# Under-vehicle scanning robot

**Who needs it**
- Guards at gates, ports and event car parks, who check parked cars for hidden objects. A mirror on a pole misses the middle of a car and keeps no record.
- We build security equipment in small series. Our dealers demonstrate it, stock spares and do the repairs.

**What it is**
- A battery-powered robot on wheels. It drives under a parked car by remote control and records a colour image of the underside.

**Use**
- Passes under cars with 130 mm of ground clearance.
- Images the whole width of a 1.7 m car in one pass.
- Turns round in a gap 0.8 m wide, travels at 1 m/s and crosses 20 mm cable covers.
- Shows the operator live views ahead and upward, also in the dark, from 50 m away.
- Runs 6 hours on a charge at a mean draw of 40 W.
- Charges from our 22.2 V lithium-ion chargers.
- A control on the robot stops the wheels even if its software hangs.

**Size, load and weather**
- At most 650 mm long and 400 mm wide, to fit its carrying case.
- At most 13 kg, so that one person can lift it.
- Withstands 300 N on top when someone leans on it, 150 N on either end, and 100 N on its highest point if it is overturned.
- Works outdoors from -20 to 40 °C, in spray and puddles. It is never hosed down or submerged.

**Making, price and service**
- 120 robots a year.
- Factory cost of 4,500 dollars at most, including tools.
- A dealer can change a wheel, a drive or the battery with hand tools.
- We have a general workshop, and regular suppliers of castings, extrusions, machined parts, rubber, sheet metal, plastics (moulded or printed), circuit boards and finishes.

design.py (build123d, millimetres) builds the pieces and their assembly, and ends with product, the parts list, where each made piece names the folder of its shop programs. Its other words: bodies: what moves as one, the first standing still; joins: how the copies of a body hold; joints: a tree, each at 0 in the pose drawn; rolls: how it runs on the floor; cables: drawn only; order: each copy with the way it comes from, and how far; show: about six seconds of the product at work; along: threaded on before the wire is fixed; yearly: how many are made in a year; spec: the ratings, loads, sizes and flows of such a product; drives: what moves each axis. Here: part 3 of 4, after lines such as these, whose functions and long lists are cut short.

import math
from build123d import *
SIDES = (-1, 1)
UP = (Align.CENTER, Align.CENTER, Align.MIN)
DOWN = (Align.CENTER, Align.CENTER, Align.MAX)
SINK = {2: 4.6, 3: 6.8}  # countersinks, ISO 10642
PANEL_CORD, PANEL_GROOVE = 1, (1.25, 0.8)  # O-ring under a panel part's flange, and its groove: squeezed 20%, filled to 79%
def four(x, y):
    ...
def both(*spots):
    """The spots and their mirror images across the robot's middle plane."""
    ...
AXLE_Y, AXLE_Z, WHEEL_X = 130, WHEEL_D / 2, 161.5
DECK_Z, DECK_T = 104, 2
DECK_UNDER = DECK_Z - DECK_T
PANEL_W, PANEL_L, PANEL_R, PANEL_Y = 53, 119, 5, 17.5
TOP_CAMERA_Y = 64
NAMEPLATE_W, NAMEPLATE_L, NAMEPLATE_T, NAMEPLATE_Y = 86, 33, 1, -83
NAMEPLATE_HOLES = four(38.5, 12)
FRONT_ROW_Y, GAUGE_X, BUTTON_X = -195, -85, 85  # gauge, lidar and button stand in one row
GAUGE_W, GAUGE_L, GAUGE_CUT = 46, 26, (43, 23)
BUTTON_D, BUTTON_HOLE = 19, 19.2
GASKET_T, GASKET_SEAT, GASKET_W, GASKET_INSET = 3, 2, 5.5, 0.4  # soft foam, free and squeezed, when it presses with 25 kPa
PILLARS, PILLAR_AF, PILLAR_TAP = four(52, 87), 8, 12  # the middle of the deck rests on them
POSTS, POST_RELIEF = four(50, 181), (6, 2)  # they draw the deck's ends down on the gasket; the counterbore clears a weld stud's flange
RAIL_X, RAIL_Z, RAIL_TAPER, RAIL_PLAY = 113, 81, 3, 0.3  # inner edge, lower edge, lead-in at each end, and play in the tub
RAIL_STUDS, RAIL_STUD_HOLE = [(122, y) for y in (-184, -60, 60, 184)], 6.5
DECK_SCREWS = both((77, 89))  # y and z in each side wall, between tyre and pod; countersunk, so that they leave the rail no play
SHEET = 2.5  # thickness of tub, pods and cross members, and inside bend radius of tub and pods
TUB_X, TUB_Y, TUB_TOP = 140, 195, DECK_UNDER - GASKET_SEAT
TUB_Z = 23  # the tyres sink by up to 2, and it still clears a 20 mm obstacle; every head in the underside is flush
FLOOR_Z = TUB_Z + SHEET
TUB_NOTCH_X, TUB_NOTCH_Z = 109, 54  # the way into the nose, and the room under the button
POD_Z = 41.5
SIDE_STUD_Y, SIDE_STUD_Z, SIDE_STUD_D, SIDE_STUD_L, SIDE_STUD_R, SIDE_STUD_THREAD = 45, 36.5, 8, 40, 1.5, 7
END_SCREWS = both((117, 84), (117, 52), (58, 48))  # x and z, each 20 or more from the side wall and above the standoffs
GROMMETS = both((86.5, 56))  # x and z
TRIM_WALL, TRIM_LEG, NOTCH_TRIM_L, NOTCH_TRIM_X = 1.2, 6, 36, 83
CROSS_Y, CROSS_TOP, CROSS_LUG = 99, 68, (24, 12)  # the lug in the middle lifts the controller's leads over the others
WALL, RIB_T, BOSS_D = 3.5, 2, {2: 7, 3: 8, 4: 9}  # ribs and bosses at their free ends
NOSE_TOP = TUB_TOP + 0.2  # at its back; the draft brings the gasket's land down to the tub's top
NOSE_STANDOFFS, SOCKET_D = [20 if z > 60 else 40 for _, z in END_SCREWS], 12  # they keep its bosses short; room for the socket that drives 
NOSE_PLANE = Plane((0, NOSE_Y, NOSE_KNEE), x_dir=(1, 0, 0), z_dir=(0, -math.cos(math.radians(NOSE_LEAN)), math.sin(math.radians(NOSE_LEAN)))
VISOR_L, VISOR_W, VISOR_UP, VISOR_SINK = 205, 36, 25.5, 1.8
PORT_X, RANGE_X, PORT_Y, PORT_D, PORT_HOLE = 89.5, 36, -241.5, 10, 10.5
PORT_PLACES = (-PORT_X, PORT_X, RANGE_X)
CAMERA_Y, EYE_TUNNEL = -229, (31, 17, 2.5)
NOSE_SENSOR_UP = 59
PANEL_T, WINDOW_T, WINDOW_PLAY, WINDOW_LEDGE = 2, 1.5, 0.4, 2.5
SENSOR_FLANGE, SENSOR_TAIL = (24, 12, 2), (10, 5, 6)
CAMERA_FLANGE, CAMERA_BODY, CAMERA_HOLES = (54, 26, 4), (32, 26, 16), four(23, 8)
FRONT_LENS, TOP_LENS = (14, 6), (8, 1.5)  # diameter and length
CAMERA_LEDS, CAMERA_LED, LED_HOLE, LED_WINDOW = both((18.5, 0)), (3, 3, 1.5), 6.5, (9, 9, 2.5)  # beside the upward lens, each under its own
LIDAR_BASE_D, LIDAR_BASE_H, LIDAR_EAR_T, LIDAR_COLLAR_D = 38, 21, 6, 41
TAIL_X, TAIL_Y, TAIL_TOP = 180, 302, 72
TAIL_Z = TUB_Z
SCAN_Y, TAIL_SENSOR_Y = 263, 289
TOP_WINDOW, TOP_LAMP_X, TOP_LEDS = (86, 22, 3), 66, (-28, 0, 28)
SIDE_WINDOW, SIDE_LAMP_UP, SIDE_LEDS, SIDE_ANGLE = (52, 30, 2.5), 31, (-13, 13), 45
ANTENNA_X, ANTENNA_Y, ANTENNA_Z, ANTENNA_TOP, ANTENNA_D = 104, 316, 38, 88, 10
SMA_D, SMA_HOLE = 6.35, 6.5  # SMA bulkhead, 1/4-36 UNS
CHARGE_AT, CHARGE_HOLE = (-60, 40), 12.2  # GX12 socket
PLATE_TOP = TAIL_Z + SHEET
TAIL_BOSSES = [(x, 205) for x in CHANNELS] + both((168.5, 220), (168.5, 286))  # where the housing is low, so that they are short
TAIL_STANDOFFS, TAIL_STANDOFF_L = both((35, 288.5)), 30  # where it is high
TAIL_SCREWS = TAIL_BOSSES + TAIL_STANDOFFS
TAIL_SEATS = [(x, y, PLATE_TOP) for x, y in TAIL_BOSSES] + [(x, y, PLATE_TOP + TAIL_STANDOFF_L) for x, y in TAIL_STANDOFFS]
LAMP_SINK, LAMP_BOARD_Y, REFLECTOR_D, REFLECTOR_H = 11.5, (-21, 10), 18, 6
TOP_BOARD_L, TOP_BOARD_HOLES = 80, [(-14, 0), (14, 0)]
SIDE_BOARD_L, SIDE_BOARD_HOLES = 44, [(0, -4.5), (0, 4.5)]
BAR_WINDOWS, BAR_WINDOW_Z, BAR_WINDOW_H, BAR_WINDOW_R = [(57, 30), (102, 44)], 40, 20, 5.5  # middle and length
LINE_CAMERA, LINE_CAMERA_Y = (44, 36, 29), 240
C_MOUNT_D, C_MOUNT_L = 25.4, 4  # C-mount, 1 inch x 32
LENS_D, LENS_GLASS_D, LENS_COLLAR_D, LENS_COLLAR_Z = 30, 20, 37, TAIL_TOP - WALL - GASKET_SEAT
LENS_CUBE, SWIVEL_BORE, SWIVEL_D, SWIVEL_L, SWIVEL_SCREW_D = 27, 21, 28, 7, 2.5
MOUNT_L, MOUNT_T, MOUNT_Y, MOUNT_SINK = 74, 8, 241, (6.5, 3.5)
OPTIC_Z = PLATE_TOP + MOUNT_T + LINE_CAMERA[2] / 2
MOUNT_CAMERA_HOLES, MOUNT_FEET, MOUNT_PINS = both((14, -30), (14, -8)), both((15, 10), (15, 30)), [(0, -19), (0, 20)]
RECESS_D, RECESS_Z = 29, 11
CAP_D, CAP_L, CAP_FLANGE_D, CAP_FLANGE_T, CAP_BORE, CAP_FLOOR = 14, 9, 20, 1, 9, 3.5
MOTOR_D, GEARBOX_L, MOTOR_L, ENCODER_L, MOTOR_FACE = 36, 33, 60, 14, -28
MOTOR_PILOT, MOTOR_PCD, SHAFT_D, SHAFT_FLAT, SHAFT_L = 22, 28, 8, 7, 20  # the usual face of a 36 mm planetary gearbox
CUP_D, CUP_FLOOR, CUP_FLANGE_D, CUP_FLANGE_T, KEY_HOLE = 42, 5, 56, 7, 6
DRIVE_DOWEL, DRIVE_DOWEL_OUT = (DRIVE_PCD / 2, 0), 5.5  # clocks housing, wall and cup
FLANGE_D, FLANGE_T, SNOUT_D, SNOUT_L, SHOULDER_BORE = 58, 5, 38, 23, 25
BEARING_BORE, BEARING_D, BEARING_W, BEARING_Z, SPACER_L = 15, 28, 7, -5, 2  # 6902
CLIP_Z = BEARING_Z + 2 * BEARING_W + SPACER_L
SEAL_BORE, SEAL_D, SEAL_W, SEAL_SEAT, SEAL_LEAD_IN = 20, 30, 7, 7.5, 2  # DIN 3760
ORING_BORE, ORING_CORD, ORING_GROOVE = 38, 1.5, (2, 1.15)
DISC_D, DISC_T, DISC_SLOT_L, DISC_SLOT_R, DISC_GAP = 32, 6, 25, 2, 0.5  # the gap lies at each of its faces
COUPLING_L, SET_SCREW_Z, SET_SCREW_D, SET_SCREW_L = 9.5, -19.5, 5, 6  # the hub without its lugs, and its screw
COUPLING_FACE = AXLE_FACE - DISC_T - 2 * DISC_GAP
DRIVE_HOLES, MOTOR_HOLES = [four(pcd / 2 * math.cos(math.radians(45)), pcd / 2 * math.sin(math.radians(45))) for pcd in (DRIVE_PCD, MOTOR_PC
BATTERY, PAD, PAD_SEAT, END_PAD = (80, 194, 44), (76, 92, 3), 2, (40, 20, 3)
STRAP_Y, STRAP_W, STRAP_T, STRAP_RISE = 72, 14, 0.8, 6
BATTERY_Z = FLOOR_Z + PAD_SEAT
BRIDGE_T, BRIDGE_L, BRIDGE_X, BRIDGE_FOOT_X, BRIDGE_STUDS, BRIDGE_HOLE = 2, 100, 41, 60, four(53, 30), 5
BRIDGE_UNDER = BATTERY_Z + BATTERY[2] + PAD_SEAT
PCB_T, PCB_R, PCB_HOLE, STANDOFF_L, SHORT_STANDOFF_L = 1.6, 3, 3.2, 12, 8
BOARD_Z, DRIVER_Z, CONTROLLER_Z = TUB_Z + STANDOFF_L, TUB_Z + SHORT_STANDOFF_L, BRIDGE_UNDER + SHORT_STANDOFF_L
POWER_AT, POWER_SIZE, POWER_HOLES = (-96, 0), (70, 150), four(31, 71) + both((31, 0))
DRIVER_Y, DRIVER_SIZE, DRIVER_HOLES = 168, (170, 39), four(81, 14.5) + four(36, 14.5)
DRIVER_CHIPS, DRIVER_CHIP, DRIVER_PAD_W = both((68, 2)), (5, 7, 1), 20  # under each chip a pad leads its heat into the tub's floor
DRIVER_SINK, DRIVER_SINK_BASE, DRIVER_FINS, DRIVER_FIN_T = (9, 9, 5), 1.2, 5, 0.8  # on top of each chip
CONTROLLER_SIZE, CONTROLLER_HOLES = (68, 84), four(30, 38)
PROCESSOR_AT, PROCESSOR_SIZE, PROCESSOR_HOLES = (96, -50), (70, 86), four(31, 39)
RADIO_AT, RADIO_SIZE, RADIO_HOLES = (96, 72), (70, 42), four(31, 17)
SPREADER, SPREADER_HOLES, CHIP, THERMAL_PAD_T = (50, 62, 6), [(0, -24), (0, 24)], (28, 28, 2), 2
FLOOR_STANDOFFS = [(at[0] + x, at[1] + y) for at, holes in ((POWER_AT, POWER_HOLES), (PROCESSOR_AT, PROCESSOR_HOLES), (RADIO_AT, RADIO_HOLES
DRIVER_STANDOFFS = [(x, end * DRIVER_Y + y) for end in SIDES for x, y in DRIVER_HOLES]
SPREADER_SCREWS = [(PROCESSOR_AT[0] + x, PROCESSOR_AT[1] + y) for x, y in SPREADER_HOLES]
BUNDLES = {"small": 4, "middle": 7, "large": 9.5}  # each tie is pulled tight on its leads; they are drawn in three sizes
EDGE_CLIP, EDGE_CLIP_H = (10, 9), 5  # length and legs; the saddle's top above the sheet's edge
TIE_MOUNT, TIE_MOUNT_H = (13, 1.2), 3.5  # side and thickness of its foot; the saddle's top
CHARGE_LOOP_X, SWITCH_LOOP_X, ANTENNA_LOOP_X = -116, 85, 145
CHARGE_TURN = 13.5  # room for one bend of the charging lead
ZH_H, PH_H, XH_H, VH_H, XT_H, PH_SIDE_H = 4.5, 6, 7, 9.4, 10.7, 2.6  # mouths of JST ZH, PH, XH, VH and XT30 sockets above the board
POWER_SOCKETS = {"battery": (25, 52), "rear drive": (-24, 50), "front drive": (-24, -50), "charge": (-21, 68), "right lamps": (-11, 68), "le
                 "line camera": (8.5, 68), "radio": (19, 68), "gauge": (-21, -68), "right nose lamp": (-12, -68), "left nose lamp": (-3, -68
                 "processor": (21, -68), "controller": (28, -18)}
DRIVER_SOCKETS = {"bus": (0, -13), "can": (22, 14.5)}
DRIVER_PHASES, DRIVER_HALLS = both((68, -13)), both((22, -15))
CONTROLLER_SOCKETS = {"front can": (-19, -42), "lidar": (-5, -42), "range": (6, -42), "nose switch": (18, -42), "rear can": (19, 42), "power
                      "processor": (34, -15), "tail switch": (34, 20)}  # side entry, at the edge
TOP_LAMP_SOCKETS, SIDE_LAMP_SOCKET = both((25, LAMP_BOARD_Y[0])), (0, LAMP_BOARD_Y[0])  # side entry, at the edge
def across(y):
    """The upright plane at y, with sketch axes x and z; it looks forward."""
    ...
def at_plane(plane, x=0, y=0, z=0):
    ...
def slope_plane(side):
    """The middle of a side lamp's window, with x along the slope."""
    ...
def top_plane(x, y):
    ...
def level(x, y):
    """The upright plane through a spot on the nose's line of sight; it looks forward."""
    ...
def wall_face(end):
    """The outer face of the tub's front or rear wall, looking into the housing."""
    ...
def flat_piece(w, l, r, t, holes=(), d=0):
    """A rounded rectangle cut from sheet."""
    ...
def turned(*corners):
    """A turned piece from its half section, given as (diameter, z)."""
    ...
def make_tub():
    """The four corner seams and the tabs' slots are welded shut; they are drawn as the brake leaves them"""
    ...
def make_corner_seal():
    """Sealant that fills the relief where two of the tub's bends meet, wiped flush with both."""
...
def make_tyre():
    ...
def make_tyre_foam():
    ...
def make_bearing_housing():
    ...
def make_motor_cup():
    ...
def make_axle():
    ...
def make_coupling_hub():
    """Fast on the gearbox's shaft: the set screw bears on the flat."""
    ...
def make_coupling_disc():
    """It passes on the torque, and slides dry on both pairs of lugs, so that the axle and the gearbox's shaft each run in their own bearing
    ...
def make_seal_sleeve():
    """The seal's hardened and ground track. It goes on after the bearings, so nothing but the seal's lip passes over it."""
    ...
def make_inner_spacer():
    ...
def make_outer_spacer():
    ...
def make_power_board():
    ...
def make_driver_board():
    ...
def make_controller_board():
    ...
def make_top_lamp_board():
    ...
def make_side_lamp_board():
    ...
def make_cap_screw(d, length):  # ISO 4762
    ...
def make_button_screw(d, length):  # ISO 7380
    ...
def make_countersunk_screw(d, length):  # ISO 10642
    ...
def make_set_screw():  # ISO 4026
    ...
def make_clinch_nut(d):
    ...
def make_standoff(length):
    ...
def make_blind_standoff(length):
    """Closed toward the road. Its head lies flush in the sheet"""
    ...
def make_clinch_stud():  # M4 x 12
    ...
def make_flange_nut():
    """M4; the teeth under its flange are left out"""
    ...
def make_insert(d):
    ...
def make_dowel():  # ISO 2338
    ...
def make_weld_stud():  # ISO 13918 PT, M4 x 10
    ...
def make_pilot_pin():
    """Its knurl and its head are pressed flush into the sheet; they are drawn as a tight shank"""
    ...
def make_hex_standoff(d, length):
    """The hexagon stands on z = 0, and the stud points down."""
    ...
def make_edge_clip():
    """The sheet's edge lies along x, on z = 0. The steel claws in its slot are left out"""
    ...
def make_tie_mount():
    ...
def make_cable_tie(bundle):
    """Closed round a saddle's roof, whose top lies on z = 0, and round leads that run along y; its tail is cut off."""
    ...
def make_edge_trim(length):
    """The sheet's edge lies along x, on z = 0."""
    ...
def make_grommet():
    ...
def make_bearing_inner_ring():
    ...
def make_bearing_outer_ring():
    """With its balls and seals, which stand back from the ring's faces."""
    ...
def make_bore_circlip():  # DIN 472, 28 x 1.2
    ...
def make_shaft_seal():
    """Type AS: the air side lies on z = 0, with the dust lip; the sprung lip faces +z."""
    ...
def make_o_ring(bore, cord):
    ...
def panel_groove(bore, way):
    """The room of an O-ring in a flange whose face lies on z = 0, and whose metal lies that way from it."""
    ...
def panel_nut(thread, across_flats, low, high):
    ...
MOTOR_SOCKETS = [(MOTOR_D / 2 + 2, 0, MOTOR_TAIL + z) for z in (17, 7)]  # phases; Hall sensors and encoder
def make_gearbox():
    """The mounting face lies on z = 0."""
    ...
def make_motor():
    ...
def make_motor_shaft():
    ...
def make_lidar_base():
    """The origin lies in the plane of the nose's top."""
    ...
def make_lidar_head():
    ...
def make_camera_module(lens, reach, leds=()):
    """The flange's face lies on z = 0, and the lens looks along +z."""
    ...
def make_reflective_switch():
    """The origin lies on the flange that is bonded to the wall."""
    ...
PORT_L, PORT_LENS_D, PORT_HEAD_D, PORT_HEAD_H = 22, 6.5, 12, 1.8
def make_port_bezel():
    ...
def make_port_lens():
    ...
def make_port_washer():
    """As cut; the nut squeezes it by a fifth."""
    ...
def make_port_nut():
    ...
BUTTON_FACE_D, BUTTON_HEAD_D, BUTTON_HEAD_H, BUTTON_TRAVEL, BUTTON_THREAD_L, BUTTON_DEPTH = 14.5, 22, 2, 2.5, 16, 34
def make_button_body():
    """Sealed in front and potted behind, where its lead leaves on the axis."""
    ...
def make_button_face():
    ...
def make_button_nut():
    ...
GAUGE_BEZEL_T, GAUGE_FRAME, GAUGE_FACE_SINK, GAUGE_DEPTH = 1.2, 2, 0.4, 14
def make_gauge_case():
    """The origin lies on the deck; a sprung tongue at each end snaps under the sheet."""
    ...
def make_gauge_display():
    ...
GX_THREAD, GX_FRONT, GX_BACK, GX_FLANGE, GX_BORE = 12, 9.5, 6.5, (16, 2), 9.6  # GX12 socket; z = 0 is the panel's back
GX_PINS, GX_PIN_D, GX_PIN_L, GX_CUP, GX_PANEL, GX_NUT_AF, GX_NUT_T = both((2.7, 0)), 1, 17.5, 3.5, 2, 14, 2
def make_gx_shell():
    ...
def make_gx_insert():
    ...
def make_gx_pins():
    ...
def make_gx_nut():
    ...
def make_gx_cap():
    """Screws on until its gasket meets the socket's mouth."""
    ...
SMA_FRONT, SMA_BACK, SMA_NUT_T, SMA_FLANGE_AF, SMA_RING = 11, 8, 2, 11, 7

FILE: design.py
def make_antenna_socket():
    with BuildPart() as socket:
        add(turned((0, -SMA_BACK), (3.5, -SMA_BACK), (3.5, 0), (SMA_D, 0), (SMA_D, SMA_FRONT), (0, SMA_FRONT)))
        with BuildSketch():
            RegularPolygon(SMA_FLANGE_AF / 2, 6, major_radius=False)
        extrude(amount=-2.5)
        add(panel_groove(SMA_RING, -1), mode=Mode.SUBTRACT)
    return socket.part


def make_antenna_nut():
    return panel_nut(SMA_D, 8, WALL, WALL + SMA_NUT_T)

ANTENNA_FROM = WALL + SMA_NUT_T + 0.5


def make_antenna():
    """In its socket's frame: z leaves the wall, and the whip stands along y."""
    knee, high = ANTENNA_Y - TAIL_Y + WALL, ANTENNA_TOP - ANTENNA_Z
    with BuildPart() as antenna:
        with Locations(Location((0, -ANTENNA_D / 2 - 1, knee), (-90, 0, 0))):
            add(turned((0, 0), (ANTENNA_D - 2, 0), (ANTENNA_D, 1), (ANTENNA_D, high - 12), (ANTENNA_D - 1.5, high + 6), (0, high + 6)))
        fillet(antenna.edges().filter_by(GeomType.CIRCLE).group_by(Axis.Y)[-1], ANTENNA_D / 2 - 1)  # domed tip
        add(turned((SMA_D, ANTENNA_FROM), (ANTENNA_D - 1, ANTENNA_FROM), (ANTENNA_D - 1, knee), (0, knee), (0, SMA_FRONT), (SMA_D, SMA_FRONT)))
    return antenna.part


LINE_CAMERA_HOLES = [(x, y + MOUNT_Y - LINE_CAMERA_Y) for x, y in MOUNT_CAMERA_HOLES]
LINE_CAMERA_SOCKETS = [(6, -LINE_CAMERA[1], 0), (-8, -LINE_CAMERA[1], 0)]  # Ethernet; supply and trigger


def make_line_camera():
    """The origin lies in the middle of the lens flange, and the camera looks along +y."""
    w, l, h = LINE_CAMERA
    with BuildPart() as camera:
        with BuildSketch(across(0)):
            RectangleRounded(w, h, 2)
        extrude(amount=l)
        with BuildSketch(across(0)):
            Circle(C_MOUNT_D / 2)
        extrude(amount=C_MOUNT_L + 2, mode=Mode.SUBTRACT)
        with Locations(*[(x, y, -h / 2) for x, y in LINE_CAMERA_HOLES]):
            Cylinder(1.5, 4.5, align=UP, mode=Mode.SUBTRACT)
        with BuildSketch(across(-l)):
            with Locations(LINE_CAMERA_SOCKETS[0][::2]):
                Rectangle(15, 13)
            with Locations(LINE_CAMERA_SOCKETS[1][::2]):
                Circle(4.5)
        extrude(amount=0.8)
    return camera.part


def make_scan_lens():
    """A fisheye folded by a mirror in its cube; the origin is that of the camera. Its spigot turns in the swivel ring."""
    reach, top, collar = SCAN_Y - LINE_CAMERA_Y, TAIL_TOP - OPTIC_Z - 0.5, LENS_COLLAR_Z - OPTIC_Z
    with BuildPart() as lens:
        with Locations((0, reach, 0)):
            Box(LENS_CUBE, LENS_CUBE, LENS_CUBE)
            add(turned((0, 0), (LENS_CUBE - 1, 0), (LENS_CUBE - 1, collar - 4), (LENS_COLLAR_D, collar - 4), (LENS_COLLAR_D, collar), (LENS_D, collar), (LENS_D, top), (LENS_D - 3, top),
                       (LENS_GLASS_D, top - 1.5), (LENS_GLASS_D, top - 3), (0, top - 3)))
        with Locations(Rot(-90, 0, 0)):
            add(turned((0, 0), (SWIVEL_BORE, 0), (SWIVEL_BORE, SWIVEL_L), (LENS_CUBE - 1, SWIVEL_L), (LENS_CUBE - 1, reach - LENS_CUBE / 2), (0, reach - LENS_CUBE / 2)))
    return lens.part


def make_scan_lens_swivel():
    """Carries the C-mount thread, and is screwed home on the camera's flange. The lens is then turned upright in it, and locked by three set screws."""
    with BuildPart() as swivel:
        with Locations(Rot(-90, 0, 0)):
            add(turned((SWIVEL_BORE, -C_MOUNT_L), (C_MOUNT_D, -C_MOUNT_L), (C_MOUNT_D, 0), (SWIVEL_D, 0), (SWIVEL_D, SWIVEL_L), (SWIVEL_BORE, SWIVEL_L)))
        with Locations(*[Rot(0, angle, 0) * Pos(0, SWIVEL_L / 2, SWIVEL_D / 2) for angle in (-120, 0, 120)]):  # the screws' ends lie just below its face
            Hole(SWIVEL_SCREW_D / 2, 1)
    return swivel.part


def make_scan_glass():
    r, low = LENS_GLASS_D / 2, TAIL_TOP - OPTIC_Z - 3.5
    with BuildPart() as glass:
        with Locations((0, SCAN_Y - LINE_CAMERA_Y, low)):
            Cylinder(r, 5, align=UP)
        with Locations((0, SCAN_Y - LINE_CAMERA_Y, low + 4.5 - 2 * r)):
            Sphere(2 * r, mode=Mode.INTERSECT)
    return glass.part


def make_reflector():
    d, h = REFLECTOR_D, REFLECTOR_H
    return turned((8, 0), (11, 0), (d, h - 0.8), (d, h), (d - 1.6, h), (8, 0.6))


BATTERY_LEAD = (-BATTERY[0] / 2, 62, 34)


def make_battery():
    """Eighteen 21700 cells in two layers under a shrink sleeve, with their protection board and a lifting strap at each end."""
    w, l, h = BATTERY
    with BuildPart() as pack:
        with BuildSketch(Plane.YZ):
            with Locations((0, h / 2)):
                RectangleRounded(l, h, 8)
        extrude(amount=w / 2, both=True)
        fillet(pack.faces().filter_by(Axis.X).edges(), 2)
        for end in SIDES:
            with BuildSketch(across(end * STRAP_Y)):
                with Locations((0, h)):
                    Ellipse(w / 2 - 3, STRAP_RISE + STRAP_T)
                    Ellipse(w / 2 - 3 - 4 * STRAP_T, STRAP_RISE, mode=Mode.SUBTRACT)
            extrude(amount=STRAP_W / 2, both=True)
    return pack.part


PROCESSOR_PORTS = [(-18, 16, 13.5), (0, 16, 13.5), (18, 14, 15.5)]  # two Ethernet sockets and a double USB socket: x, width, height
PROCESSOR_PLUGS = [(-29, -20, 8), (-29, 0, 8)]  # supply; serial line
RADIO_PORT, RADIO_PLUG, RADIO_FEEDS = (0, 16, 13.5), (-29, -4, 8), both((14, 17))


def make_processor():
    with BuildPart() as unit:
        add(flat_piece(*PROCESSOR_SIZE, PCB_R, PCB_T, PROCESSOR_HOLES, PCB_HOLE))
        Box(*CHIP, align=DOWN)
        for x, w, h in PROCESSOR_PORTS:
            with Locations((x, PROCESSOR_SIZE[1] / 2, PCB_T)):
                Box(w, 21, h, align=(Align.CENTER, Align.MAX, Align.MIN))
        for x, y, z in PROCESSOR_PLUGS:
            with Locations((x, y, PCB_T)):
                Box(5, 10, z - PCB_T, align=UP)
        with Locations((-8, -14, PCB_T), (10, -14, PCB_T), (10, 4, PCB_T)):
            Box(12, 12, 1.2, align=UP)  # memory and flash
    return unit.part


def make_radio():
    x, w, h = RADIO_PORT
    with BuildPart() as unit:
        add(flat_piece(*RADIO_SIZE, PCB_R, PCB_T, RADIO_HOLES, PCB_HOLE))
        with Locations((x, -RADIO_SIZE[1] / 2, PCB_T)):
            Box(w, 21, h, align=(Align.CENTER, Align.MIN, Align.MIN))
        with Locations((0, 8, PCB_T)):
            Box(44, 12, 3, align=UP)  # screening can
        with Locations((*RADIO_PLUG[:2], PCB_T)):
            Box(5, 10, RADIO_PLUG[2] - PCB_T, align=UP)
        with Locations(*[(x, y, PCB_T) for x, y in RADIO_FEEDS]):
            Cylinder(1.5, 2.5, align=UP)
    return unit.part


def make_thermal_pad():
    with BuildPart() as pad:
        Box(*CHIP[:2], THERMAL_PAD_T, align=UP)
    return pad.part


def make_driver_chip():
    with BuildPart() as chip:
        Box(*DRIVER_CHIP, align=UP)
    return chip.part


def make_driver_sink():
    w, l, h = DRIVER_SINK
    with BuildPart() as sink:
        Box(w, l, DRIVER_SINK_BASE, align=UP)
        with GridLocations((w - DRIVER_FIN_T) / (DRIVER_FINS - 1), 1, DRIVER_FINS, 1):
            Box(DRIVER_FIN_T, l, h, align=UP)
    return sink.part


def make_driver_pad():
    """As squeezed between board and floor."""
    with BuildPart() as pad:
        Box(DRIVER_PAD_W, DRIVER_PAD_W, DRIVER_Z - FLOOR_Z, align=UP)
    return pad.part


# ======== Places

def upright(x, y, z):
    return Pos(x, y, z)


def inverted(x, y, z):
    return Location((x, y, z), (180, 0, 0))


SUNK = (SINK[3] - 2.24 * 3) / 2  # an M3 countersunk head lies so far below the face


def sunk(x, y):
    """An M3 countersunk screw in the underside."""
    return inverted(x, y, TUB_Z + SUNK)


def pointing(origin, way):
    return Plane(origin, z_dir=way).location


CORNERS = {"front right": (-1, -1), "front left": (1, -1), "rear right": (-1, 1), "rear left": (1, 1)}
DRIVES = [Plane((side * TUB_X, end * AXLE_Y, AXLE_Z), x_dir=(0, 0, 1), z_dir=(side, 0, 0)).location for side, end in CORNERS.values()]
WHEELS = [drive * Pos(0, 0, WHEEL_X - TUB_X) for drive in DRIVES]
TYRES = [Location((side * WHEEL_X, end * AXLE_Y, AXLE_Z), (0, 90, 0)) for side, end in CORNERS.values()]  # all four treads point forward
MOTORS = [drive * Pos(0, 0, MOTOR_FACE) for drive in DRIVES]
BEARINGS = [drive * Pos(0, 0, BEARING_Z + k * (BEARING_W + SPACER_L)) for drive in DRIVES for k in (0, 1)]
ENDS = [Rot(0, 0, 180), Rot(0, 0, 0)]  # front and rear, or right and left
VISOR = at_plane(NOSE_PLANE, y=VISOR_UP).location
PORTS = [level(x, PORT_Y).location for x in PORT_PLACES]
FRONT_CAMERA = level(0, CAMERA_Y).location
TOP_CAMERA = Pos(0, TOP_CAMERA_Y, DECK_UNDER - SHEET)
SENSORS = [at_plane(NOSE_PLANE, y=NOSE_SENSOR_UP).location, top_plane(0, TAIL_SENSOR_Y).location]
SWITCHES = [sensor * Pos(0, 0, -WALL) for sensor in SENSORS]
LIDAR, BUTTON, GAUGE = Pos(0, FRONT_ROW_Y, NOSE_TOP), Pos(BUTTON_X, FRONT_ROW_Y, DECK_Z), Pos(GAUGE_X, FRONT_ROW_Y, DECK_Z)
TOP_WINDOWS = [top_plane(side * TOP_LAMP_X, SCAN_Y).location for side in SIDES]
SIDE_WINDOWS = [slope_plane(side).location for side in SIDES]
TOP_LAMPS, SIDE_LAMPS = [[window * Pos(0, 0, -LAMP_SINK) for window in windows] for windows in (TOP_WINDOWS, SIDE_WINDOWS)]
OPTICS, MOUNT = Pos(0, LINE_CAMERA_Y, OPTIC_Z), Pos(0, MOUNT_Y, PLATE_TOP)
*ANTENNAS, CHARGE = [spot.location for spot, _ in BACK_HOLES]
POWER, PROCESSOR, RADIO = [Pos(*at, BOARD_Z) for at in (POWER_AT, PROCESSOR_AT, RADIO_AT)]
DRIVERS = [turn * Pos(0, DRIVER_Y, DRIVER_Z) for turn in ENDS]
CONTROLLER = Pos(0, 0, CONTROLLER_Z)
PACK = Pos(0, 0, BATTERY_Z)
SIDE_STUDS = four(1, SIDE_STUD_Y)
RAILS = [turn * Pos(0, 0, DECK_UNDER - SHEET) for turn in ENDS]
WELD_STUDS = [place * inverted(x, y, SHEET) for place in RAILS for x, y in RAIL_STUDS] + [inverted(x, y, DECK_UNDER) for x, y in POSTS]
DECK_FIXINGS = [turn * pointing((TUB_X, y, z), (1, 0, 0)) for turn in ENDS for y, z in DECK_SCREWS]
NOSE_FIXINGS, TAIL_FIXINGS = [[pointing((x, end * TUB_Y, z), (0, -end, 0)) for x, z in END_SCREWS] for end in SIDES]
NOSE_BOSS_ENDS = [place * Pos(0, 0, -back) for place, back in zip(NOSE_FIXINGS, NOSE_STANDOFFS)]
TAIL_BOSS_ENDS = [inverted(*seat) for seat in TAIL_SEATS]
TUB_CORNERS = [Location((x * (TUB_X - 2 * SHEET), y * (TUB_Y - 2 * SHEET), TUB_Z + 2 * SHEET), (0, 0, 90 * k)) for k, (x, y) in enumerate(((1, 1), (-1, 1), (-1, -1), (1, -1)))]


# ======== Harness

def lead(d, colour, *corners):
    """A cable on the chassis, straight from corner to corner and bent round each at 3.3 diameters."""
    corners = [Vector(corner) for corner in corners]
    runs = [(b - a).normalized() for a, b in zip(corners, corners[1:])]
    through = [(corners[0], runs[0])]
    for corner, before, after in zip(corners[1:], runs, runs[1:]):
        back = 3.3 * d * math.tan(math.radians(before.get_angle(after)) / 2)
        through += [(corner - before * back, before), (corner + after * back, after)]
    through.append((corners[-1], runs[-1]))
    return {"d": d, "finish": f"{colour} plastic", "through": [["chassis", list(at), list(way)] for at, way in through]}


def spot(place, *at):
    return (place * Pos(*at)).position


# Tie points: the piece that carries each, its place, its bundle, and whether the leads run along the robot or across it
ALONG, ACROSS = 0, -90
CROSS_EDGE, LUG_TOP, NOTCH_EDGE = CROSS_Y + SHEET / 2, CROSS_TOP + CROSS_LUG[1], SHEET / 2 - TUB_Y
CLIPPED = {"front power": ("Cross member-1", (-100, -CROSS_EDGE, CROSS_TOP), "large", ALONG), "front lug": ("Cross member-1", (0, -CROSS_EDGE, LUG_TOP), "middle", ALONG),
           "front data": ("Cross member-1", (75, -CROSS_EDGE, CROSS_TOP), "middle", ALONG),
           "rear power": ("Cross member-2", (-106, CROSS_EDGE, CROSS_TOP), "large", ALONG), "rear supplies": ("Cross member-2", (-82, CROSS_EDGE, CROSS_TOP), "middle", ALONG),
           "rear lug": ("Cross member-2", (0, CROSS_EDGE, LUG_TOP), "small", ALONG), "rear data": ("Cross member-2", (70, CROSS_EDGE, CROSS_TOP), "large", ALONG),
           "rear radio": ("Cross member-2", (96, CROSS_EDGE, CROSS_TOP), "small", ALONG),
           "right notch": ("Tub-1", (-20, NOTCH_EDGE, TUB_NOTCH_Z), "small", ACROSS), "left notch": ("Tub-1", (20, NOTCH_EDGE, TUB_NOTCH_Z), "small", ACROSS)}
STUCK = {"button": ("Deck-1", (BUTTON_X, -145, DECK_UNDER), "small", ALONG), "deck": ("Deck-1", (25, -115, DECK_UNDER), "small", ACROSS),
         "gauge": ("Deck-1", (-93.5, -88, DECK_UNDER), "middle", ALONG), "top camera": ("Deck-1", (52, 55, DECK_UNDER), "small", ACROSS),
         "charge": ("Tail plate-1", (CHARGE_AT[0], 234, PLATE_TOP), "small", ALONG), "tail": ("Tail plate-1", (86, 230, PLATE_TOP), "small", ALONG),
         "antenna": ("Tail plate-1", (-47, 281, PLATE_TOP), "small", ACROSS), "lamps": ("Line camera-1", (0, 216, OPTIC_Z + LINE_CAMERA[2] / 2), "small", ACROSS)}
HOLDERS = {name: (inverted if on == "Deck-1" else upright)(*at) for name, (on, at, _, _) in (CLIPPED | STUCK).items()}
TIES = {name: (HOLDERS[name] * Location((0, 0, high), (0, 0, way)), bundle, way)
        for points, high in ((CLIPPED, EDGE_CLIP_H), (STUCK, TIE_MOUNT_H)) for name, (_, _, bundle, way) in points.items()}
TIED = {size: [name for name, (_, bundle, _) in TIES.items() if bundle == size] for size in BUNDLES}


def tied(name, x, z, *runs):
    """Corners in line with a tie: at x and z off the middle of its loop, and so far before or behind it."""
    place, bundle, way = TIES[name]
    middle = spot(place, 0, 0, BUNDLES[bundle] / 2) + (x, 0, z)
    return [middle + ((0, run, 0) if way == ALONG else (run, 0, 0)) for run in runs]


def coil(d, corner, way, low, quarters):
    """The corners of a lead's retractile length, which hangs upright. It winds clockwise down from the corner, where the lead comes in that way."""
    corners, way = [Vector(corner)], Vector(way)
    for _ in range(quarters):
        way = way.cross(Vector(0, 0, 1))
        corners.append(corners[-1] + 7 * d * way - (0, 0, (corners[0].Z - low) / quarters))
    return corners


def rising(place, at, mouth, top):
    """The first two corners of a cable that leaves an upright socket on a board."""
    start = spot(place, *at, PCB_T + mouth)
    return [start, (start.X, start.Y, top)]


def falling(*socket):
    return rising(*socket)[::-1]


def from_power(name, mouth, top):
    return rising(POWER, POWER_SOCKETS[name], mouth, top)


def from_controller(name, run):
    """The first two corners of a cable that leaves the controller's edge."""
    x, y = CONTROLLER_SOCKETS[name]
    out = Vector(math.copysign(run, x), 0, 0) if abs(x) == CONTROLLER_SIZE[0] / 2 else Vector(0, math.copysign(run, y), 0)
    start = spot(CONTROLLER, x, y, PCB_T + PH_SIDE_H)
    return [start, start + out]


def into_lamp(place, at, run):
    return [spot(place, at[0], at[1] - run, PCB_T + PH_SIDE_H), spot(place, *at, PCB_T + PH_SIDE_H)]


def into_port(place, depth, run):
    return [spot(place, 0, 0, -depth - run), spot(place, 0, 0, -depth)]


def into_switch(switch, run):
    return [spot(switch, SENSOR_TAIL[0] / 2 + reach, 0, 1.3 - SENSOR_TAIL[2]) for reach in (run, 0)]


def into_processor(port, height, run):
    return [spot(PROCESSOR, PROCESSOR_PORTS[port][0], PROCESSOR_SIZE[1] / 2 + reach, PCB_T + height) for reach in (run, 0)]


def into_line_camera(socket, run):
    x, y, z = LINE_CAMERA_SOCKETS[socket]
    return [spot(OPTICS, x, y - reach, z) for reach in (run, 0.8)]


def through_grommet(k, x, z, before=14, after=18):
    """Two corners in line with grommet k, at x and z off its middle."""
    return [(GROMMETS[k][0] + x, TUB_Y + y, GROMMETS[k][1] + z) for y in (-before, after)]


def motor_leads(motor, driver):
    """Each gearmotor's phases, and its Hall sensors and encoder, arch over to the nearer end of the driver board."""
    side = (spot(driver, 1, 0, 0).X * motor.position.X) > 0
    return [lead(d, colour, spot(motor, *socket), spot(motor, socket[0] + 14, *socket[1:]), *falling(driver, sockets[side], mouth, spot(motor, socket[0] + 14, 0, 0).Z))
            for d, colour, socket, sockets, mouth in zip((4, 3.2), ("black", "grey"), MOTOR_SOCKETS, (DRIVER_PHASES, DRIVER_HALLS), (VH_H, PH_H))]


def antenna_lead(side, off, *corners):
    """off: its place in each bundle, beside the other antenna's lead and under the tail switch's."""
    return lead(1.8, "brown", *rising(RADIO, RADIO_FEEDS[side], 2.5, 74.4), *tied("rear radio", off, -0.6, -8, 52), *through_grommet(1, off, -3, 14, 12), *tied("tail", off, -0.6, -10, 9),
                *corners, *[(SIDES[side] * ANTENNA_LOOP_X, 281, z) for z in (30, 44)], *into_port(ANTENNAS[side], SMA_BACK, 8))


def battery_lead(colour, off):
    start = spot(PACK, *BATTERY_LEAD) + (0, off, 0)
    x, y = POWER_SOCKETS["battery"]
    return lead(3, colour, start, start + (-10, 0, 0), *falling(POWER, (x, y + off), XT_H, start.Z))


PROCESSOR_SUPPLY, PROCESSOR_SERIAL = [(PROCESSOR, plug[:2], plug[2] - PCB_T) for plug in PROCESSOR_PLUGS]
PORT_ETHERNET, PORT_USB = PROCESSOR_PORTS[0][2] / 2, (4, 11.5)
PATCH_OUT, PATCH_IN = into_processor(1, PORT_ETHERNET, 22), [spot(RADIO, RADIO_PORT[0], -RADIO_SIZE[1] / 2 - run, PCB_T + PORT_ETHERNET) for run in (22, 0)]

# Supply rails, all from the power board
#   22.2 V battery (25.2 V full), 20 A fuse, two MOSFETs that the latched button keeps on: 16 A peak to the two driver boards
#   12 V 3 A step-down: processor 0.8 A and its two USB cameras 0.2 A, line camera 0.35 A, radio 0.25 A, ten scan LEDs 0.6 A, two nose lamps 0.08 A
#   5 V 3 A step-down: controller (3.3 V by its own regulator), lidar 0.2 A, range sensor, two reflective switches
#   25.2 V 3 A charge input from the tail's socket, through its own fuse and a diode
# Drivers and inputs
#   each wheel motor: an MCT8316Z Hall-commutated driver (8 A peak, limited to 4 A, which is 2.4 N m) on the driver board at its axle, by a three-core lead;
#   Hall sensors and encoder, on 3.3 V, by a seven-core lead
#   no friction brakes: when the RUN core in both CAN leads falls, the drivers' BRAKE inputs short the windings (7 A from full speed, and they trip at 16 A)
#   the button latches, and its two contacts are closed to run. One feeds 8 mA from the battery and keeps the MOSFETs on; the other grounds a line that would clamp RUN.
#   Either one, once open, drops RUN at once, so no single wet contact or short keeps the wheels going; 5 s after the first opens, the MOSFETs cut all supplies
#   BRAKE is released through two transistors in series, one on RUN and one on the driver's microcontroller: a program can apply it, but never release it
#   RUN also falls when the watchdog isn't fed for 0.2 s
#   lidar: serial line to the controller; range sensor and reflective switches: controller inputs; lamps: two low-side switches on the power board
#   line camera: Ethernet to the processor, with a line trigger from wheel travel in its supply lead; radio: Ethernet, and two coaxial leads to the antennas
CABLES = [
    battery_lead("red", 2.5), battery_lead("black", -2.5),
    *[lead(5, "red", *from_power(name, XT_H, 82), *tied(tie, 1.2, 1.9, -16 * end, 21 * end), (0, end * 121, 82), *falling(driver, DRIVER_SOCKETS["bus"], XT_H, 82))
      for name, tie, end, driver in zip(("front drive", "rear drive"), ("front power", "rear power"), SIDES, DRIVERS)],
    *[cable for k, motor_place in enumerate(MOTORS) for cable in motor_leads(motor_place, DRIVERS[k // 2])],
    lead(3, "violet", *from_controller("front can", 12), *tied("front lug", -1.5, 1.3, 12, -42), (-10, -158, 86), *falling(DRIVERS[0], DRIVER_SOCKETS["can"], PH_H, 62)),
    lead(3, "violet", *from_controller("rear can", 38), *tied("rear lug", 0, 0, -7, 48), *falling(DRIVERS[1], DRIVER_SOCKETS["can"], PH_H, 74)),
    lead(4, "grey", *from_controller("power", 34), spot(POWER, *POWER_SOCKETS["controller"], PCB_T + PH_H)),
    lead(3, "grey", *from_controller("processor", 20), *falling(*PROCESSOR_SERIAL, CONTROLLER_Z + PCB_T + PH_SIDE_H)),
    lead(3.5, "yellow", *from_power("processor", XH_H, 76), *tied("front power", 1.9, -2.3, 10, -14), *tied("front data", -1.75, 0, -14, 12), *falling(*PROCESSOR_SUPPLY, 76)),
    lead(3, "yellow", *from_power("radio", PH_H, 76), *tied("rear supplies", 2, 0, -12, 12), *tied("rear data", -2.9, -1.4, 12, -12), *falling(RADIO, RADIO_PLUG[:2], RADIO_PLUG[2] - PCB_T, 76)),
    lead(2, "blue", *PATCH_OUT[::-1], *[corner + (0, 0, 26) for corner in (PATCH_OUT[0], PATCH_IN[0])], *PATCH_IN),  # flat, with a loop to plug it by

    # nose
    lead(3, "black", *from_controller("lidar", 12), *tied("front lug", -0.9, -1.8, 12, -48), spot(LIDAR, 0, 31, 2.5 - LIDAR_BASE_H), spot(LIDAR, 0, LIDAR_BASE_D / 2 + 2, 2.5 - LIDAR_BASE_H)),
    lead(2.5, "black", *from_controller("range", 12), *tied("front lug", 1.9, -1.1, 12, -42), (22, -168, 74), (RANGE_X, -194, 68), *into_port(PORTS[2], PORT_L, 8)),
    lead(2, "black", *from_controller("nose switch", 12), *tied("front lug", 1.7, 1.8, 12, -42), (25, -168, 81), (25, -200, 81), *into_switch(SWITCHES[0], 20)),
    lead(3, "white", *from_power("right nose lamp", PH_H, 77), *tied("front power", -3.2, -0.3, 12, -62), *into_port(PORTS[0], PORT_L, 12)),
    lead(3, "white", *from_power("left nose lamp", PH_H, 75), *tied("front power", -1.4, -2.9, 12, -52), *tied("right notch", 0, 0, -55), *tied("left notch", 0, 0, 40),
         *into_port(PORTS[1], PORT_L, 12)),
    lead(3.5, "black", *into_processor(2, PORT_USB[1], 16)[::-1], (114, 9, 78), (114, -40, 78), *tied("front data", 1.75, 0, 14, -66), (0, -168, 68), (0, -195, 68),
         *into_port(FRONT_CAMERA, CAMERA_BODY[2], 5)),

    # deck: each lead is tied under it, clear of rails, pillars and posts, and drops to its plug in a coil, which lets the deck lift by 230 or more and takes the slack back in
    lead(2.5, "red", spot(GAUGE, 0, GAUGE_CUT[1] / 2, 3 - GAUGE_DEPTH), (GAUGE_X, -170, 93), *tied("gauge", -2, 0, -50), *coil(2.5, *tied("gauge", -2, 0, 98), (0, 1, 0), 62, 22),
         *falling(POWER, POWER_SOCKETS["gauge"], ZH_H, 54)),
    lead(3.5, "grey", spot(BUTTON, 0, 0, -BUTTON_DEPTH), (BUTTON_X, FRONT_ROW_Y, 58), (BUTTON_X, -170, 58), *tied("button", 0, 0, -25, 30), *tied("gauge", 1.3, 1.2, -27),
         *coil(3.5, *tied("gauge", 1.3, 1.2, 58), (0, 1, 0), 66, 18), *falling(POWER, POWER_SOCKETS["button"], PH_H, 62)),
    lead(3.5, "black", *[spot(TOP_CAMERA, CAMERA_BODY[0] / 2 + run, 0, -9) for run in (0, 8)], *tied("top camera", 0, 0, -12), *coil(3.5, *tied("top camera", 0, 0, 54), (1, 0, 0), 74, 16),
         (114, 30, 72), *into_processor(2, PORT_USB[0], 37)),

    # tail: the leads of the charging socket, the switch and the antennas end on the housing and are tied to the plate. Each has a service loop after its last tie,
    # which lets the plate lie 90 or more below the housing while they are tied, and folds in beside the heat bar as it closes
    lead(4, "red", *from_power("charge", XH_H, 76), *tied("rear power", -2.75, 0, -14, 60), *through_grommet(0, -6, -4, 12, 12), *tied("charge", 0, 0, -10, CHARGE_TURN),
         *[(CHARGE_LOOP_X, y, BAR_WINDOW_Z) for y in (247.5, 274.5)], *into_port(CHARGE, GX_BACK + GX_CUP, CHARGE_TURN)),
    lead(5, "blue", *into_processor(0, PORT_ETHERNET, 24)[::-1], (72, 50, 80), *tied("rear data", 1.2, 1.9, -22, 18), (5.5, 118, 80), (5.5, 148, 78), *into_line_camera(0, 32)),
    lead(3.5, "yellow", *from_power("line camera", PH_H, 76), *tied("rear supplies", -1.75, 0, -12, 16), (-7, 116, 76.5), (-7, 145, 76.5), *into_line_camera(1, 30)),
    lead(3, "white", *from_power("right lamps", PH_H, 75), *tied("rear power", -1.1, -3.05, -12, 50), *through_grommet(0, 0, -2, 16, 24), *into_lamp(TOP_LAMPS[0], TOP_LAMP_SOCKETS[1], 12)),
    lead(3, "white", *from_power("left lamps", PH_H, 75), *tied("rear power", 2.1, -2.45, -12, 50), *through_grommet(0, 5, 3, 14, 21), *tied("lamps", 0, 0, -30, 20),
         *into_lamp(TOP_LAMPS[1], TOP_LAMP_SOCKETS[0], 14)),
    *[lead(3, "white", *into_lamp(top, socket, 16)[::-1], *into_lamp(side, SIDE_LAMP_SOCKET, 16)) for top, socket, side in zip(TOP_LAMPS, TOP_LAMP_SOCKETS, SIDE_LAMPS)],
    lead(2, "black", *from_controller("tail switch", 28), (66, 56, 88), *tied("rear radio", 0, 1, -16, 55), *through_grommet(1, 0, 0, 14, 13), *tied("tail", 0, 1, -9, 9),
         (55, 248, 40), (55, 277, 40), *[(SWITCH_LOOP_X, 277, z) for z in (42, 57)], (22, 280, 57), *into_switch(SWITCHES[1], 14)),
    antenna_lead(0, -1, (92, 252, 36), (92, 281, 36), *tied("antenna", 0, -1, 20)),
    antenna_lead(1, 1, (ANTENNA_X, 250, ANTENNA_Z), (ANTENNA_X, 279, 33)),
]

if __name__ == "__main__":
    m3x5, m3x6 = make_button_screw(3, 5), make_button_screw(3, 6)
    sunk_m3x8, sunk_m3x10 = make_countersunk_screw(3, 8), make_countersunk_screw(3, 10)
    motor_screw, flange_screw, wheel_screw, tab_screw = make_cap_screw(3, 10), make_cap_screw(4, 14), make_cap_screw(5, 16), make_cap_screw(4, 8)
    line_camera_screw, top_camera_screw, front_camera_screw = make_cap_screw(3, 8), make_cap_screw(2, 6), make_cap_screw(2, 8)
    clinch3, clinch5, clinch_stud, flange_nut = make_clinch_nut(3), make_clinch_nut(5), make_clinch_stud(), make_flange_nut()
    insert2, insert3, insert4, trim = make_insert(2), make_insert(3), make_insert(4), make_edge_trim(NOTCH_TRIM_L)
    standoff, driver_standoff, short_standoff = make_blind_standoff(STANDOFF_L), make_blind_standoff(SHORT_STANDOFF_L), make_standoff(SHORT_STANDOFF_L)
    grommet, dowel, corner_seal, end_gasket, rail, driver_pad = make_grommet(), make_dowel(), make_corner_seal(), make_end_gasket(), make_deck_rail(), make_driver_pad()
    upper_standoff, lower_standoff, tail_standoff = make_hex_standoff(4, min(NOSE_STANDOFFS)), make_hex_standoff(4, max(NOSE_STANDOFFS)), make_hex_standoff(3, TAIL_STANDOFF_L)
    post, pilot_pin, port_washer, antenna_ring = make_deck_post(), make_pilot_pin(), make_port_washer(), make_o_ring(SMA_RING, PANEL_CORD)
    edge_clip, tie_mount = make_edge_clip(), make_tie_mount()
    small_tie, middle_tie, large_tie = make_cable_tie(BUNDLES["small"]), make_cable_tie(BUNDLES["middle"]), make_cable_tie(BUNDLES["large"])

    pod, cross_member, side_stud, pillar, weld_stud = make_side_pod(), make_cross_member(), make_side_stud(), make_deck_pillar(), make_weld_stud()
    housing, cup, axle, inner_spacer, outer_spacer = make_bearing_housing(), make_motor_cup(), make_axle(), make_inner_spacer(), make_outer_spacer()
    inner_ring, outer_ring, sleeve, bore_clip = make_bearing_inner_ring(), make_bearing_outer_ring(), make_seal_sleeve(), make_bore_circlip()
    seal, o_ring, set_screw, gearbox, motor, shaft = make_shaft_seal(), make_o_ring(ORING_BORE, ORING_CORD), make_set_screw(), make_gearbox(), make_motor(), make_motor_shaft()
    coupling_hub, coupling_disc = make_coupling_hub(), make_coupling_disc()
    rim, tyre, foam, hub_boss = make_rim(), make_tyre(), make_tyre_foam(), make_hub_boss()
    bezel, port_lens, port_nut, switch = make_port_bezel(), make_port_lens(), make_port_nut(), make_reflective_switch()
    switch_panel, top_window, side_window, reflector = make_switch_panel(), make_top_window(), make_side_window(), make_reflector()
    led_window = make_led_window()
    heat_bar, top_board, side_board, driver = make_heat_bar(), make_top_lamp_board(), make_side_lamp_board(), make_driver_board()
    antenna, antenna_socket, antenna_nut, pad, end_pad = make_antenna(), make_antenna_socket(), make_antenna_nut(), make_battery_pad(), make_battery_end_pad()
    driver_chip, driver_sink = make_driver_chip(), make_driver_sink()
    assembly = Compound(children=[
        Location() * make_tub(),  # Tub-1
        *[turn * Pos(TUB_X, 0, POD_Z) * pod for turn in ENDS],  # Side pod
        *[pointing((s * (TUB_X - SHEET), y, SIDE_STUD_Z), (-s, 0, 0)) * clinch5 for s, y in SIDE_STUDS],  # Side stud nut
        *[pointing((s * TUB_X, y, SIDE_STUD_Z), (s, 0, 0)) * side_stud for s, y in SIDE_STUDS],  # Side stud
        *[upright(x, y, TUB_Z) * standoff for x, y in FLOOR_STANDOFFS],  # Floor standoff
        *[upright(x, y, TUB_Z) * driver_standoff for x, y in DRIVER_STANDOFFS],  # Driver standoff
        *[upright(x, y, TUB_Z) * clinch_stud for x, y in BRIDGE_STUDS],  # Bridge stud
        *[corner * corner_seal for corner in TUB_CORNERS],  # Corner seal
        *[upright(x, y, FLOOR_Z) * pillar for x, y in PILLARS],  # Deck pillar
        *[sunk(x, y) * sunk_m3x10 for x, y in PILLARS],  # Pillar screw
        *[pointing((x, TUB_Y, z), (0, 1, 0)) * grommet for x, z in GROMMETS],  # Grommet
        *[across(end * CROSS_EDGE + SHEET / 2).location * cross_member for end in SIDES],  # Cross member
        *[Pos(side * NOTCH_TRIM_X, NOTCH_EDGE, TUB_NOTCH_Z) * trim for side in SIDES],  # Notch trim
        *[HOLDERS[name] * edge_clip for name in CLIPPED],  # Edge clip
        *[HOLDERS[name] * tie_mount for name in STUCK],  # Tie mount
        *[TIES[name][0] * small_tie for name in TIED["small"]],  # Small tie
        *[TIES[name][0] * middle_tie for name in TIED["middle"]],  # Middle tie
        *[TIES[name][0] * large_tie for name in TIED["large"]],  # Large tie

        *[drive * housing for drive in DRIVES],  # Bearing housing
        *[place * outer_ring for place in BEARINGS],  # Bearing outer ring
        *[place * inner_ring for place in BEARINGS],  # Bearing inner ring
        *[drive * Pos(0, 0, BEARING_Z + BEARING_W) * outer_spacer for drive in DRIVES],  # Outer spacer
        *[drive * Pos(0, 0, BEARING_Z + BEARING_W) * inner_spacer for drive in DRIVES],  # Inner spacer
        *[drive * Pos(0, 0, CLIP_Z) * bore_clip for drive in DRIVES],  # Bore circlip
        *[drive * sleeve for drive in DRIVES],  # Seal sleeve
        *[drive * Pos(*DRIVE_DOWEL, -DRIVE_DOWEL_OUT) * dowel for drive in DRIVES],  # Drive dowel
        *[drive * inverted(0, 0, SNOUT_L - SEAL_SEAT + SEAL_W) * seal for drive in DRIVES],  # Shaft seal
        *[drive * Pos(0, 0, ORING_GROOVE[1] / 2) * o_ring for drive in DRIVES],  # Flange O-ring
        *[drive * axle for drive in DRIVES],  # Axle
        *[drive * Pos(0, 0, COUPLING_FACE + DISC_GAP) * coupling_disc for drive in DRIVES],  # Coupling disc
        *[drive * coupling_hub for drive in DRIVES],  # Coupling hub
        *[drive * Location((SHAFT_FLAT - SHAFT_D / 2 + SET_SCREW_L, 0, SET_SCREW_Z), (0, 90, 0)) * set_screw for drive in DRIVES],  # Set screw
        *[drive * cup for drive in DRIVES],  # Motor cup
        *[place * gearbox for place in MOTORS],  # Gearbox
        *[place * motor for place in MOTORS],  # Wheel motor
        *[place * shaft for place in MOTORS],  # Gearbox shaft
        *[place * Pos(x, y, CUP_FLOOR) * motor_screw for place in MOTORS for x, y in MOTOR_HOLES],  # Motor screw
        *[drive * Pos(x, y, FLANGE_T) * flange_screw for drive in DRIVES for x, y in DRIVE_HOLES],  # Flange screw
        *[wheel * rim for wheel in WHEELS],  # Rim
        *[place * foam for place in TYRES],  # Tyre foam
        *[place * tyre for place in TYRES],  # Tyre
        *[wheel * Pos(0, 0, RECESS_Z) * hub_boss for wheel in WHEELS],  # Hub boss
        *[wheel * Pos(0, 0, RECESS_Z + CAP_FLOOR) * wheel_screw for wheel in WHEELS],  # Wheel screw

        Location() * make_front_housing(),  # Front housing-1
        *[wall_face(end).location * end_gasket for end in SIDES],  # End gasket
        *[place * insert4 for place in NOSE_BOSS_ENDS + TAIL_FIXINGS],  # Tab insert
        *[place * upper_standoff for place in NOSE_BOSS_ENDS[:2]],  # Upper nose standoff
        *[place * lower_standoff for place in NOSE_BOSS_ENDS[2:]],  # Lower nose standoff
        *[place * Pos(0, 0, SHEET) * tab_screw for place in NOSE_FIXINGS + TAIL_FIXINGS],  # Tab screw
        FRONT_CAMERA * make_camera_module(*FRONT_LENS),  # Front camera-1
        *[FRONT_CAMERA * inverted(x, y, 0) * insert2 for x, y in CAMERA_HOLES],  # Nose insert
        *[FRONT_CAMERA * inverted(x, y, -CAMERA_FLANGE[2]) * front_camera_screw for x, y in CAMERA_HOLES],  # Front camera screw
        VISOR * Pos(0, 0, -VISOR_SINK) * make_nose_panel(),  # Nose panel-1
        VISOR * Pos(0, 0, -VISOR_SINK) * make_camera_window(),  # Camera window-1
        *[port * bezel for port in PORTS[:2]],  # Nose lamp
        *[port * port_lens for port in PORTS[:2]],  # Nose lamp lens
        *[port * port_nut for port in PORTS[:2]],  # Nose lamp nut
        PORTS[2] * bezel,  # Range sensor-1
        PORTS[2] * port_lens,  # Range sensor lens-1
        PORTS[2] * port_nut,  # Range sensor nut-1
        *[port * port_washer for port in PORTS],  # Port washer
        *[place * switch for place in SWITCHES],  # Reflective switch
        *[sensor * Pos(0, 0, -WINDOW_T) * switch_panel for sensor in SENSORS],  # Switch panel
        LIDAR * make_lidar_base(),  # Lidar base-1
        LIDAR * make_lidar_head(),  # Lidar head-1
        LIDAR * Pos(0, 0, -GASKET_T) * make_lidar_collar(),  # Lidar collar-1
        *[Pos(*at) * sunk_m3x8 for at in LIDAR_SCREWS],  # Lidar screw

        Location() * make_rear_housing(),  # Rear housing-1
        Pos(0, 0, TAIL_Z) * make_tail_plate(),  # Tail plate-1
        Pos(0, 0, PLATE_TOP) * make_tail_gasket(),  # Tail gasket-1
        *[place * insert3 for place in TAIL_BOSS_ENDS],  # Housing insert
        *[place * tail_standoff for place in TAIL_BOSS_ENDS[len(TAIL_BOSSES):]],  # Tail standoff
        *[sunk(x, y) * sunk_m3x8 for x, y in TAIL_SCREWS],  # Housing screw
        *[Pos(0, SCAN_Y, PLATE_TOP) * turn * heat_bar for turn in ENDS],  # Heat bar
        *[sunk(x, y) * sunk_m3x8 for x, y in BAR_SCREWS],  # Heat bar screw
        *[lamp * top_board for lamp in TOP_LAMPS],  # Top lamp board
        *[lamp * side_board for lamp in SIDE_LAMPS],  # Side lamp board
        *[lamp * Pos(x, y, PCB_T) * m3x6 for lamp in TOP_LAMPS for x, y in TOP_BOARD_HOLES],  # Top lamp screw
        *[lamp * Pos(x, y, PCB_T) * m3x6 for lamp in SIDE_LAMPS for x, y in SIDE_BOARD_HOLES],  # Side lamp screw
        *[lamp * Pos(x, 0, PCB_T) * reflector for lamp in TOP_LAMPS for x in TOP_LEDS],  # Top reflector
        *[lamp * Pos(x, 0, PCB_T) * reflector for lamp in SIDE_LAMPS for x in SIDE_LEDS],  # Side reflector
        *[window * Pos(0, 0, -WINDOW_T) * top_window for window in TOP_WINDOWS],  # Top window
        *[window * Pos(0, 0, -WINDOW_T) * side_window for window in SIDE_WINDOWS],  # Side window
        MOUNT * make_camera_mount(),  # Camera mount-1
        *[upright(x, y, TAIL_Z) * pilot_pin for x, y in PLATE_PINS],  # Pilot pin
        *[sunk(x, y) * sunk_m3x8 for x, y in MOUNT_SCREWS],  # Mount screw
        *[MOUNT * inverted(x, y, MOUNT_SINK[1]) * line_camera_screw for x, y in MOUNT_CAMERA_HOLES],  # Line camera screw
        OPTICS * make_line_camera(),  # Line camera-1
        OPTICS * make_scan_lens(),  # Scan lens-1
        OPTICS * make_scan_lens_swivel(),  # Scan lens swivel-1
        OPTICS * make_scan_glass(),  # Scan lens glass-1
        Pos(0, SCAN_Y, LENS_COLLAR_Z) * make_lens_seal(),  # Lens seal-1
        *[place * antenna_socket for place in ANTENNAS],  # Antenna socket
        *[place * Pos(0, 0, -PANEL_GROOVE[1] / 2) * antenna_ring for place in ANTENNAS],  # Antenna O-ring
        *[place * antenna_nut for place in ANTENNAS],  # Antenna nut
        *[place * antenna for place in ANTENNAS],  # Antenna
        CHARGE * make_gx_shell(),  # Charging socket-1
        CHARGE * Pos(0, 0, -PANEL_GROOVE[1] / 2) * make_o_ring(GX_THREAD, PANEL_CORD),  # Charging socket O-ring-1
        CHARGE * make_gx_insert(),  # Charging socket insert-1
        CHARGE * make_gx_pins(),  # Charging socket pins-1
        CHARGE * Pos(0, 0, WALL - GX_PANEL) * make_gx_nut(),  # Charging socket nut-1
        CHARGE * make_gx_cap(),  # Charging socket cap-1

        POWER * make_power_board(),  # Power board-1
        *[place * driver for place in DRIVERS],  # Driver board
        *[place * Pos(x, y, PCB_T) * driver_chip for place in DRIVERS for x, y in DRIVER_CHIPS],  # Driver chip
        *[place * Pos(x, y, PCB_T + DRIVER_CHIP[2]) * driver_sink for place in DRIVERS for x, y in DRIVER_CHIPS],  # Driver sink
        *[place * Pos(x, y, FLOOR_Z - DRIVER_Z) * driver_pad for place in DRIVERS for x, y in DRIVER_CHIPS],  # Driver pad
        *[upright(x, y, DRIVER_Z + PCB_T) * m3x5 for x, y in DRIVER_STANDOFFS],  # Driver screw
        Pos(*PROCESSOR_AT, FLOOR_Z) * make_heat_spreader(),  # Heat spreader-1
        *[sunk(x, y) * sunk_m3x8 for x, y in SPREADER_SCREWS],  # Spreader screw
        Pos(*PROCESSOR_AT, FLOOR_Z + SPREADER[2]) * make_thermal_pad(),  # Thermal pad-1
        PROCESSOR * make_processor(),  # Processor-1
        RADIO * make_radio(),  # Radio-1
        *[upright(x, y, BOARD_Z + PCB_T) * m3x6 for x, y in FLOOR_STANDOFFS],  # Board screw
        *[Pos(0, y, z) * pad for y, z in ((-BATTERY[1] / 4, FLOOR_Z), (BATTERY[1] / 4, FLOOR_Z), (0, BRIDGE_UNDER - PAD[2]))],  # Battery pad
        *[turn * Location((0, CROSS_Y, BATTERY_Z + BATTERY[2] / 2 - 1), (90, 0, 0)) * end_pad for turn in ENDS],  # Battery end pad
        PACK * make_battery(),  # Battery-1
        Pos(0, 0, FLOOR_Z) * make_battery_bridge(),  # Battery bridge-1
        *[upright(x, y, FLOOR_Z + BRIDGE_T) * flange_nut for x, y in BRIDGE_STUDS],  # Bridge nut
        *[upright(x, y, BRIDGE_UNDER) * short_standoff for x, y in CONTROLLER_HOLES],  # Controller standoff
        CONTROLLER * make_controller_board(),  # Controller board-1
        *[CONTROLLER * Pos(x, y, PCB_T) * m3x6 for x, y in CONTROLLER_HOLES],  # Controller screw

        Pos(0, 0, DECK_UNDER) * make_deck(),  # Deck-1
        Pos(0, 0, DECK_UNDER) * make_deck_gasket(),  # Deck gasket-1
        *[place * weld_stud for place in WELD_STUDS],  # Weld stud
        *[upright(x, y, FLOOR_Z) * post for x, y in POSTS],  # Deck post
        *[sunk(x, y) * sunk_m3x10 for x, y in POSTS],  # Post screw
        *[place * rail for place in RAILS],  # Deck rail
        *[place * inverted(x, y, 0) * flange_nut for place in RAILS for x, y in RAIL_STUDS],  # Rail nut
        *[place * inverted(0, 0, -2 * SHEET - RAIL_PLAY) * clinch3 for place in DECK_FIXINGS],  # Deck nut
        *[place * Pos(0, 0, -SUNK) * sunk_m3x8 for place in DECK_FIXINGS],  # Deck screw
        Pos(0, PANEL_Y, DECK_UNDER - SHEET) * make_panel_carrier(),  # Panel carrier-1
        TOP_CAMERA * make_camera_module(*TOP_LENS, CAMERA_LEDS),  # Top camera-1
        *[TOP_CAMERA * inverted(x, y, -CAMERA_FLANGE[2]) * top_camera_screw for x, y in CAMERA_HOLES],  # Top camera screw
        Pos(0, PANEL_Y, DECK_UNDER) * make_centre_panel(),  # Centre panel-1
        Pos(0, TOP_CAMERA_Y, DECK_UNDER) * make_sensor_window(),  # Sensor window-1
        *[Pos(x, TOP_CAMERA_Y + y, DECK_UNDER) * led_window for x, y in CAMERA_LEDS],  # LED window
        Pos(0, NAMEPLATE_Y, DECK_Z) * make_nameplate(),  # Nameplate-1
        *[inverted(x, NAMEPLATE_Y + y, DECK_UNDER) * clinch3 for x, y in NAMEPLATE_HOLES],  # Nameplate nut
        *[upright(x, NAMEPLATE_Y + y, DECK_Z + NAMEPLATE_T) * m3x6 for x, y in NAMEPLATE_HOLES],  # Nameplate screw
        GAUGE * make_gauge_case(),  # Battery gauge-1
        GAUGE * make_gauge_display(),  # Gauge display-1
        BUTTON * make_button_body(),  # Power button-1
        BUTTON * Pos(0, 0, PANEL_GROOVE[1] / 2) * make_o_ring(BUTTON_D, PANEL_CORD),  # Power button O-ring-1
        BUTTON * make_button_face(),  # Power button face-1
        BUTTON * make_button_nut(),  # Power button nut-1
    ])


# ======== The product

def copies(name, count, first=1):
    return [f"{name}-{k}" for k in range(first, first + count)]


def made(name, material, finish, **more):
    return {name: {"folder": name.lower().replace(" ", "_"), "material": material, "finish": finish, **more}}


def standard(size, finish, *names):
    return {name: {"bought": size, "finish": finish} for name in names}


def unit(bought, *parts):
    """The pieces of one bought unit: name, material, finish, grams and threads of each."""
    return {name: {"bought": bought, "material": material, "finish": finish, "grams": grams, **({"threads": threads} if threads else {})}
            for name, material, finish, grams, *threads in parts}


def thread(male, d, pitch, start, end):
    return {"male": male, "d": d, "pitch": pitch, "from": list(start), "to": list(end)}


def on_axis(male, d, pitch, start, end):
    return thread(male, d, pitch, (0, 0, start), (0, 0, end))
